Subject: Covered horizontal cable manager for 19-inch racks

Hello,

We sell network racks and patch panels to installers. The slack of the patch cords hangs over the ports and looks untidy, so we want a 2U horizontal cable manager with a covered front. It will sit between two 24-port panels and take the cords of both: 48 cords, mostly 6 mm thick, some up to 8 mm. Cords come in from above and below along the whole length. Some continue to the back of the rack. Plugs measure up to 20 mm across and must stay on the cords throughout.

It mounts on the front of the posts to EIA-310 / IEC 60297. The panel is 482.6 mm wide and at most 88.1 mm high, with fixing centres 465.1 mm apart across and 76.2 mm apart upward. The posts are 450 mm apart and have 9.5 mm square holes for M5 or M6 cage nuts. Our rack doors leave room for 80 mm in front of the posts. One person fits it from the front with a screwdriver, so please keep it under 1.2 kg.

Technicians open it by hand while the rack is running, with no tool and no more than 40 N of pull at the place meant for gripping. Racks stand side by side in rows, and the ports above and below must stay reachable while it is open. Once closed it must stay closed and in place, even when springy cords push outward with 40 N spread along the front.

The cords may weigh on it with 25 N, and this must not bend it for good. No edge may cut a cord's jacket. It is used in dry rooms at 0 to 40 °C, and it should be black to match our racks.

We expect to sell 20,000 a year. This is a cheap catalogue article, and price decides most orders. Processes and suppliers are up to you.

Regards

**Design reasoning**

## What 48 cords ask for

The rack fixes the panel and its four fixing points. The rest follows from the cords.

- **Room.** 48 cords of 6 mm have a section of 48 × 28.3 = 1,360 mm². Cords never pack tightly, so I want at most 40% fill, or 3,400 mm² of channel.
- **Entry.** Each long side takes about 24 cords. A 20 mm plug cannot be threaded through a cord-sized hole, so every entry must be open toward the front.
- **Weight.** I design for 30 N on the lower wall, against the 25 N asked, and take the worst case with all of it at the front edge.
- **Closing.** The front must resist 40 N spread along it, yet open with 40 N at one place. So it has to peel open, not release all at once.

## One folded channel, and a front that comes right off

| Choice | Options | Decision |
|---|---|---|
| Holding the cords | Rings on a panel | Leaves the cords in view |
| | Plastic duct on a steel panel | Still needs the panel, plus a joint between the two |
| | **Panel and walls folded from one sheet** | Chosen: one piece and no joints |
| Opening the front | Hinged cover | Hangs over the ports below when open |
| | Sliding cover | Needs 437 mm free beside the duct, which reaches into the next rack |
| | **Snap-on cover** | Chosen: comes off toward the aisle |
| Entries per wall | 24, one per port | Leaves fingers only 6.9 mm wide |
| | **15, shared by the cords** | Chosen: fingers 17 mm wide |

The channel is 437 mm long, which leaves a 22.8 mm ear at each end for the rack screws. With the cover on it is 70 mm deep. The straight part of the walls alone encloses about 49 × 84 = 4,100 mm², so 48 cords fill a third of it.

## Fewer, wider fingers

Each wall has 15 slots, 11 mm wide at a pitch of 28 mm, so an 8 mm cord drops in freely. The slots stop 21 mm from the back of the plate. The solid strip behind them ties the fingers together.

I take the yield of mild steel as 180 MPa. DC01 may start at 140 MPa, so the coil order must demand 180. In 1 mm sheet a 17 mm finger, bent 42 mm from its tip, takes a set at 180 × 17/6 / 42 = 12 N. With 24 slots the fingers would take a set at 5 N.

Sheet of 1.5 mm would be stronger, but the product would weigh about 1.5 kg and the snap would be 3.4 times as stiff. I stay with 1 mm.

## The body is the spring

Near its front edge each finger kinks inward, steps out again to a crest, and ends in a head that slopes inward at 45°. The cover's flanges lie on these heads, and its lips close behind the crests. The cover's legs are short and stiff, so it is the body that gives.

- **Stiffness.** The crests stand 62 mm from the plate. Bending of the walls gives 0.012 mm/N. The plate, cut by its rear openings, gives 62² × (13.5/10.6 + 30/36.4) / 210,000 = 0.038 mm/N. Together that is about 20 N/mm for a row of 16 fingers.
- **Preload.** The walls are folded square, and the cover draws them in by 1.3°. That is 1.4 mm at the crests, or 1.6 mm with paint on the touching faces. Each row then presses with about 30 N, so the cover does not rattle.
- **Catch.** The lips reach 1.0 mm behind the crests, on a 35° ramp. At a friction of 0.25, an even pull must pass 2 × 30 × tan(35° + 14°) = 69 N before the lips start to climb.
- **Release.** Drawn at a corner of an open end, the cover peels off finger by finger. I estimate 21 N, still to be tested.
- **Stress.** If a whole row passes at once, it moves 1.6 + 1.0 = 2.6 mm and needs 52 N. The plate beside the openings then sees 52 × 62 / (127/6) = 152 MPa. Walls folded half a degree too open make it 184 MPa, past the yield of 180 MPa, so the plate needs shorter openings or more exact folds before release.

Only friction in the snap keeps the cover from sliding lengthwise. So each of the four end fingers has a 9 mm lug, which stands through a 10 mm notch in the cover and leaves 0.5 mm of play each way before painting.

## Through to the back

The plate has two round-ended openings of 155 × 27 mm, which pass a 20 mm plug. One opening over the same span would leave 80 mm of steel across the plate instead of 127 mm. The stress in the snap would rise to about 190 MPa, past yield. The 47 mm web between the openings keeps it at 152 MPa, if the walls are folded true.

## Making 20,000 a year

The body has eight folds and the cover four. On a brake alone that is 240,000 strokes a year, so dies do most of the work.

| Piece | Material | Process | What it asks of the shape |
|---|---|---|---|
| Body | Steel DC01, 1 mm, black powder paint | Progressive die cuts the blank and forms the fingers; a brake folds the two walls | One thickness; 1 mm inside radius; a relief where each wall fold meets an ear |
| Cover | Steel DC01, 1 mm, black powder paint | Progressive die | Same radius; plain ends on the face, by which it hangs in the strip |
| Rack screws and cage nuts, 4 sets | Plated steel | Bought | Oblong holes, 13 × 7 mm, to take up error in the posts |

The body's coil is as wide as the panel, and the scrap between the ears carries the piece through the die. The walls are folded last, on the brake, because the heads lean inward and would trap a die punch as wide as the channel.

Both pieces are brushed on both faces before the walls are folded, and painted after all cutting, so the cut edges are covered too. The bare panel is 87.9 mm high, which leaves room for the paint within 88.1 mm, but none for tolerance.

## From die to rack

1. Stamp and brush both pieces, fold the walls, and gauge the span over the crests for each coil.
2. Hang the pieces apart, then wash, paint and cure them.
3. Hook the cover's lower lip behind its row of heads, with the notches over the lugs, and press the upper edge home from one end.
4. Pack with the bag of screws and nuts.
5. On site, clip in the cage nuts, screw on the body, take off the cover, lay the cords and refit the cover.

## Check against the brief

| Target | Verdict |
|---|---|
| 2U panel and fixing centres | Width and centres met: 482.6 mm; 465.1 × 76.2 mm. Height open: 87.9 mm bare is about 88.1 mm painted, right at the limit, so the bare panel must be made lower |
| 80 mm in front of the posts | Met: 70 mm |
| Under 1.2 kg | Met: about 1.0 kg painted |
| Fitted from the front with a screwdriver | Met: four screws, centred 14 mm outside the ends of the walls |
| 48 cords, up to 8 mm thick | Met: a third full with 6 mm cords; 11 mm slots |
| 20 mm plugs stay on | Met: slots open at the front, rear openings 27 mm high |
| 25 N of cords, no lasting bend | Met by calculation: 30 N spread along the front edge is 2 N a finger, against 12 N, and gives 30 × 68 / (127/6) = 96 MPa in the plate, or (30 × 62 + 15 × 68) / (127/6) = 136 MPa with the cover's preload, against 180 MPa; each upper screw takes 13 N at 14 mm from the end of the wall, or about 55 MPa over 20 mm of sheet |
| Opens by hand with at most 40 N | To be tested: estimated 21 N at a corner |
| Stays closed against 40 N spread | To be tested: 69 N worked out |
| Stays in place lengthwise | Met: about 0.3 mm of play each way once painted |
| Neighbouring ports reachable when open | Met: the cover comes right off |
| No edge cuts a jacket | To be tested: 2 mm tip corners, brushed and painted edges |
| Dry rooms, black | Met: painted after cutting; 0 to 40 °C harms neither steel nor paint |
| Cheap | Not costed: dies, pieces and paint must be quoted before release |

These weak spots stay open:

- The cover has no marked release. Pulled evenly it holds far harder than at a corner, so a corner needs a marked grip, which isn't in the model yet.
- Half a degree of error in the wall folds changes the preload by a third, hence the gauge.
- Small spots at the roots of the reliefs may yield when the cover is first fitted, so their stress has to be worked out.
- A single finger bends for good at about 12 N on its tip. The buyer must say whether cords can pull that hard on one; if so, fingers must be wider.
- I estimate that 75 N down on the upper wall frees the cover's lower lip, and that leaning on the front with 100 N yields the ears locally. Both are to be tested. If the buyer expects such loads, the lips must reach deeper and the ears be stiffened.
- There is no earth point, and the paint insulates the ears. If the buyer's racks need bonding, a bare contact spot must be added.

design.py (build123d, millimetres) builds the pieces and their assembly, and ends with product, the parts list, where each made piece names the folder of its shop programs. Its other words: bodies: what moves as one, the first standing still; joints: a tree, each at 0 in the pose drawn; after: joints that move first; holds_by: the pair that keeps a setting, or hand, or load; order: each copy with the way it comes from, and how far; show: about six seconds of the product at work; stands: false if it is held, hung or bolted down; mounted: what a wall, door or bench holds; comes_out: pulls right out; limbs: a latch, tab or flap that bends as part of its piece; carries: the load of its use; yearly: how many are made in a year; spec: the ratings, loads, sizes and flows of such a product; turn: leaves its place by turning; tools: tool points with their payload.

FILE: design.py
"""2U horizontal cable duct for a 19-inch rack: a folded body with two finger walls, and a snap-on cover."""
from math import cos, radians, sin, tan

from build123d import *


# Sheet
T = 1
BEND_R = 1  # inside radius of every fold

# Rear plate and ears: EIA-310 / IEC 60297 panel, 19 inch, 2U
PANEL_W, PANEL_H, PANEL_R = 482.6, 87.9, 3  # 88.1 high with its coat
HOLE_DX, HOLE_DZ = 465.1, 76.2  # EIA-310 hole centres
HOLE_L, HOLE_W = 13, 7  # for M5 or M6 rack screws
WINDOW_L, WINDOW_W, WINDOW_PITCH = 155, 27, 202
RELIEF_W, RELIEF_DEPTH = 2, 2.5  # round notch between each fold and its ear

# Finger walls
SLOTS, SLOT_W, FINGER_W = 15, 11, 17
SLOT_PITCH = SLOT_W + FINGER_W
DUCT_L = SLOTS * SLOT_PITCH + FINGER_W
SLOT_FOOT = 21  # from the back of the plate to the bottom of the slots
TIP_R = 2  # corners of the finger tips

# The walls and the plate are the spring: the walls are folded square, and the cover draws each row of heads in
# by 1.6 (coat included) with some 30 N. Half a degree of scatter in the folds is a third of that.
PRELOAD = 1.3  # degrees
FLEX = 1.4  # degrees more that each wall gives to let its lip pass
FLEX_FROM = 4  # the spring is taken as a hinge here, just past the fold

# A finger, leg by leg: length along the middle of the sheet, and slope (+ is outward)
WALL, WALL_SLOPE = 50, -PRELOAD
NECK, NECK_SLOPE = 9, -35
STEP, STEP_SLOPE = 7, 50
HEAD, HEAD_SLOPE = 8.5, -45

# A lug is lanced from the head of each end finger; it stands out through the cover and keeps it from sliding along the duct
LUG_W, LUG_H = 9, 3
LUG_AT = 3.5  # its root, along the head from the crest
LUG_DX = DUCT_L - FINGER_W

# Cover: its flanges lie on the finger heads, and its lips close behind them
DEPTH = 70
LIP, LIP_SLOPE = 3.2, 35  # catches 1 behind the crests, on a ramp that a hand can pull off
LIP_R = 1  # corners of the lips and notches
NOTCH_W = LUG_W + 1  # the notches for the lugs are open through the lips
NOTCH_PAST = 2.5  # from the middle of a lug to the foot of its notch: room for the cover to tilt
SWING = STEP_SLOPE - LIP_SLOPE  # degrees that the cover tilts until its lower lip lies on the steps

MID_R = BEND_R + T / 2
MID_Z = PANEL_H / 2


def way(slope):
    """Unit vector in the (y, z) section of the upper wall."""
    return Vector(cos(radians(slope)), sin(radians(slope)))


# Corners of the upper wall's middle line
ROOT = Vector(T / 2, (PANEL_H - T) / 2)
KINK = ROOT + way(WALL_SLOPE) * WALL
GROOVE = KINK + way(NECK_SLOPE) * NECK
CREST = GROOVE + way(STEP_SLOPE) * STEP
TIP = CREST + way(HEAD_SLOPE) * HEAD
BODY_LINE = [ROOT, KINK, GROOVE, CREST, TIP]

# Corners of the cover's middle line: flange and lip both touch the round of the crest, whose centre is PIVOT
PIVOT = CREST + way(HEAD_SLOPE) * MID_R * tan(radians(STEP_SLOPE - HEAD_SLOPE) / 2) - way(HEAD_SLOPE + 90) * MID_R
SEAT = PIVOT + way(HEAD_SLOPE + 90) * (MID_R + T)
RIDGE = SEAT - way(HEAD_SLOPE) * (MID_R + T) * tan(radians(LIP_SLOPE - HEAD_SLOPE) / 2)
CREASE = RIDGE + way(HEAD_SLOPE) * (DEPTH - T / 2 - RIDGE.X) / way(HEAD_SLOPE).X
LIP_END = RIDGE - way(LIP_SLOPE) * LIP
COVER_LINE = [CREASE, RIDGE, LIP_END]

# Roots of the four lugs: y runs down the head, and z points out of it
LUG, OUT = CREST + way(HEAD_SLOPE) * LUG_AT, way(HEAD_SLOPE + 90)
LUG_PLACES = [Rot(Y=turn) * Plane((x, LUG.X, LUG.Y), x_dir=(1, 0, 0), z_dir=(0, OUT.X, OUT.Y)).location
              for turn in (0, 180) for x in (-LUG_DX / 2, LUG_DX / 2)]


def both_sides(line):
    """A whole middle line, from its lower end to its upper end."""
    return [Vector(p.X, -p.Y) for p in reversed(line)] + line


def end_corners(part, end):
    """The short edges across the sheet at both ends of a middle line."""
    return part.edges().filter_by(lambda e: (Vector(e.center().Y, abs(e.center().Z)) - end).length < 0.01 and e.length < 2 * T)


def make_body():
    with BuildPart() as body:
        # Channel: rear plate and both walls
        with BuildSketch(Plane.YZ):
            with BuildLine():
                FilletPolyline(*both_sides(BODY_LINE), radius=MID_R)
            trace(line_width=T)
        extrude(amount=DUCT_L / 2, both=True)
        # Cable slots, open at the front
        with BuildSketch(Plane.XY):
            with Locations((0, SLOT_FOOT + DEPTH / 2)), GridLocations(SLOT_PITCH, 0, SLOTS, 1):
                SlotOverall(DEPTH, SLOT_W, rotation=90)
        extrude(amount=PANEL_H / 2, both=True, mode=Mode.SUBTRACT)
        fillet(end_corners(body, TIP), TIP_R)
        # Lugs, and the openings that they are lanced from
        with Locations(*LUG_PLACES):
            Box(LUG_W, LUG_H, 2 * T, align=(Align.CENTER, Align.MIN, Align.CENTER), mode=Mode.SUBTRACT)
            Box(LUG_W, T, LUG_H, align=(Align.CENTER, Align.CENTER, Align.MIN))
        # Ears, with their reliefs and rack holes
        with BuildSketch(Plane.XZ):
            RectangleRounded(PANEL_W, PANEL_H, PANEL_R)
            Rectangle(DUCT_L, PANEL_H, mode=Mode.SUBTRACT)
            with GridLocations(DUCT_L + RELIEF_W, PANEL_H, 2, 2):
                SlotOverall(2 * RELIEF_DEPTH, RELIEF_W, rotation=90, mode=Mode.SUBTRACT)
            with GridLocations(HOLE_DX, HOLE_DZ, 2, 2):
                SlotOverall(HOLE_L, HOLE_W, mode=Mode.SUBTRACT)
        extrude(amount=-T)
        # Openings to the back of the rack
        with BuildSketch(Plane.XZ):
            with GridLocations(WINDOW_PITCH, 0, 2, 1):
                SlotOverall(WINDOW_L, WINDOW_W)
        extrude(amount=2 * T, both=True, mode=Mode.SUBTRACT)
    return body.part


def make_cover():
    with BuildPart() as cover:
        with BuildSketch(Plane.YZ):
            with BuildLine():
                FilletPolyline(*both_sides(COVER_LINE), radius=MID_R)
            trace(line_width=T)
        extrude(amount=DUCT_L / 2, both=True)
        # Notches for the lugs
        with BuildSketch(*LUG_PLACES):
            with Locations((0, NOTCH_PAST)):
                RectangleRounded(NOTCH_W, HEAD + LIP, LIP_R, align=(Align.CENTER, Align.MAX))
        extrude(amount=LIP + T, both=True, mode=Mode.SUBTRACT)
        fillet(end_corners(cover, LIP_END), LIP_R)
    return cover.part


if __name__ == "__main__":
    body, cover = make_body(), make_cover()
    assembly = Compound(children=[
        Location((0, 0, MID_Z)) * body,  # Body-1
        Location((0, 0, MID_Z)) * cover,  # Cover-1
    ])

LOWER_CRESTS = [0, PIVOT.X, MID_Z - PIVOT.Y]
LIFT = 60  # toward the aisle, clear of the fingers
WALLS = {"upper fingers": 1, "lower fingers": -1}
FLEXED = {name: FLEX for name in WALLS}

product = {
    "name": "2U horizontal cable duct",
    "yearly": 20000,
    "pieces": {
        "Body": {"folder": "body", "material": "steel DC01", "finish": "black paint"},
        "Cover": {"folder": "cover", "material": "steel DC01", "finish": "black paint"},
    },
    "bodies": {"duct": ["Body-1"], "cover": ["Cover-1"]},
    # The lips push the fingers aside by themselves, a few at a time; here each row gives as one
    "limbs": [{"name": name, "of": "Body-1",
               "box": [[-PANEL_W / 2, FLEX_FROM, side * MID_Z - NECK], [PANEL_W / 2, DEPTH, side * MID_Z + NECK]],
               "at": [0, FLEX_FROM, MID_Z + side * ROOT.Y], "axis": [-side, 0, 0], "range": [0, FLEX]} for name, side in WALLS.items()],
    # The lips snap behind the crests and hold the cover shut.
    # It draws off toward the aisle, or tilts on either row of heads; only the lower row is listed
    "joints": [{"name": "cover", "type": "turn-slide", "on": "duct", "moves": "cover", "at": LOWER_CRESTS, "axis": [0, 1, 0], "about": [-1, 0, 0],
                "range": {"slide": [0, LIFT], "turn": [0, SWING]}, "comes_out": True, "after": FLEXED, "holds_by": ["Cover-1", "Body-1"]}],
    # The lower lip is hooked on with its notches over the lugs, and the upper one is pressed home from one end
    "order": [{"put": ["Body-1"]},
              {"put": ["Cover-1"], "turn": {"at": LOWER_CRESTS, "axis": [-1, 0, 0], "angle": SWING}, "from": [0, 1, -1], "travel": 40}],
    "show": [
        {"move": FLEXED, "seconds": 0.5},
        {"move": {"cover.slide": LIFT}, "seconds": 1.5},
        {"move": {"cover.slide": 0}, "seconds": 1.5},
        {"move": {"cover.turn": SWING}, "seconds": 1},
        {"move": {"cover.turn": 0}, "seconds": 1},
        {"move": {name: 0 for name in WALLS}, "seconds": 0.5}],
    "stands": False,
    "mounted": ["Body-1"],  # by four rack screws in cage nuts, which are packed loose
    "carries": [{"on": ["Body-1"], "newtons": 30}],  # a full duct of patch cords, on the lower wall
    "spec": {
        "size": [PANEL_W, DEPTH, PANEL_H], "grams": 1000,
        "mates": [["Body-1", "rack 19 2U"]],
        # The snap has no release to press: the cover's face is pinched at a corner of an open end and drawn toward the aisle,
        # and it peels off with some 21 N. The body's four rack screws take a screwdriver, and are not listed
        "swap": {"pull": [0, 1, 0], "grip": "Cover-1", "tools": False},
    },
}
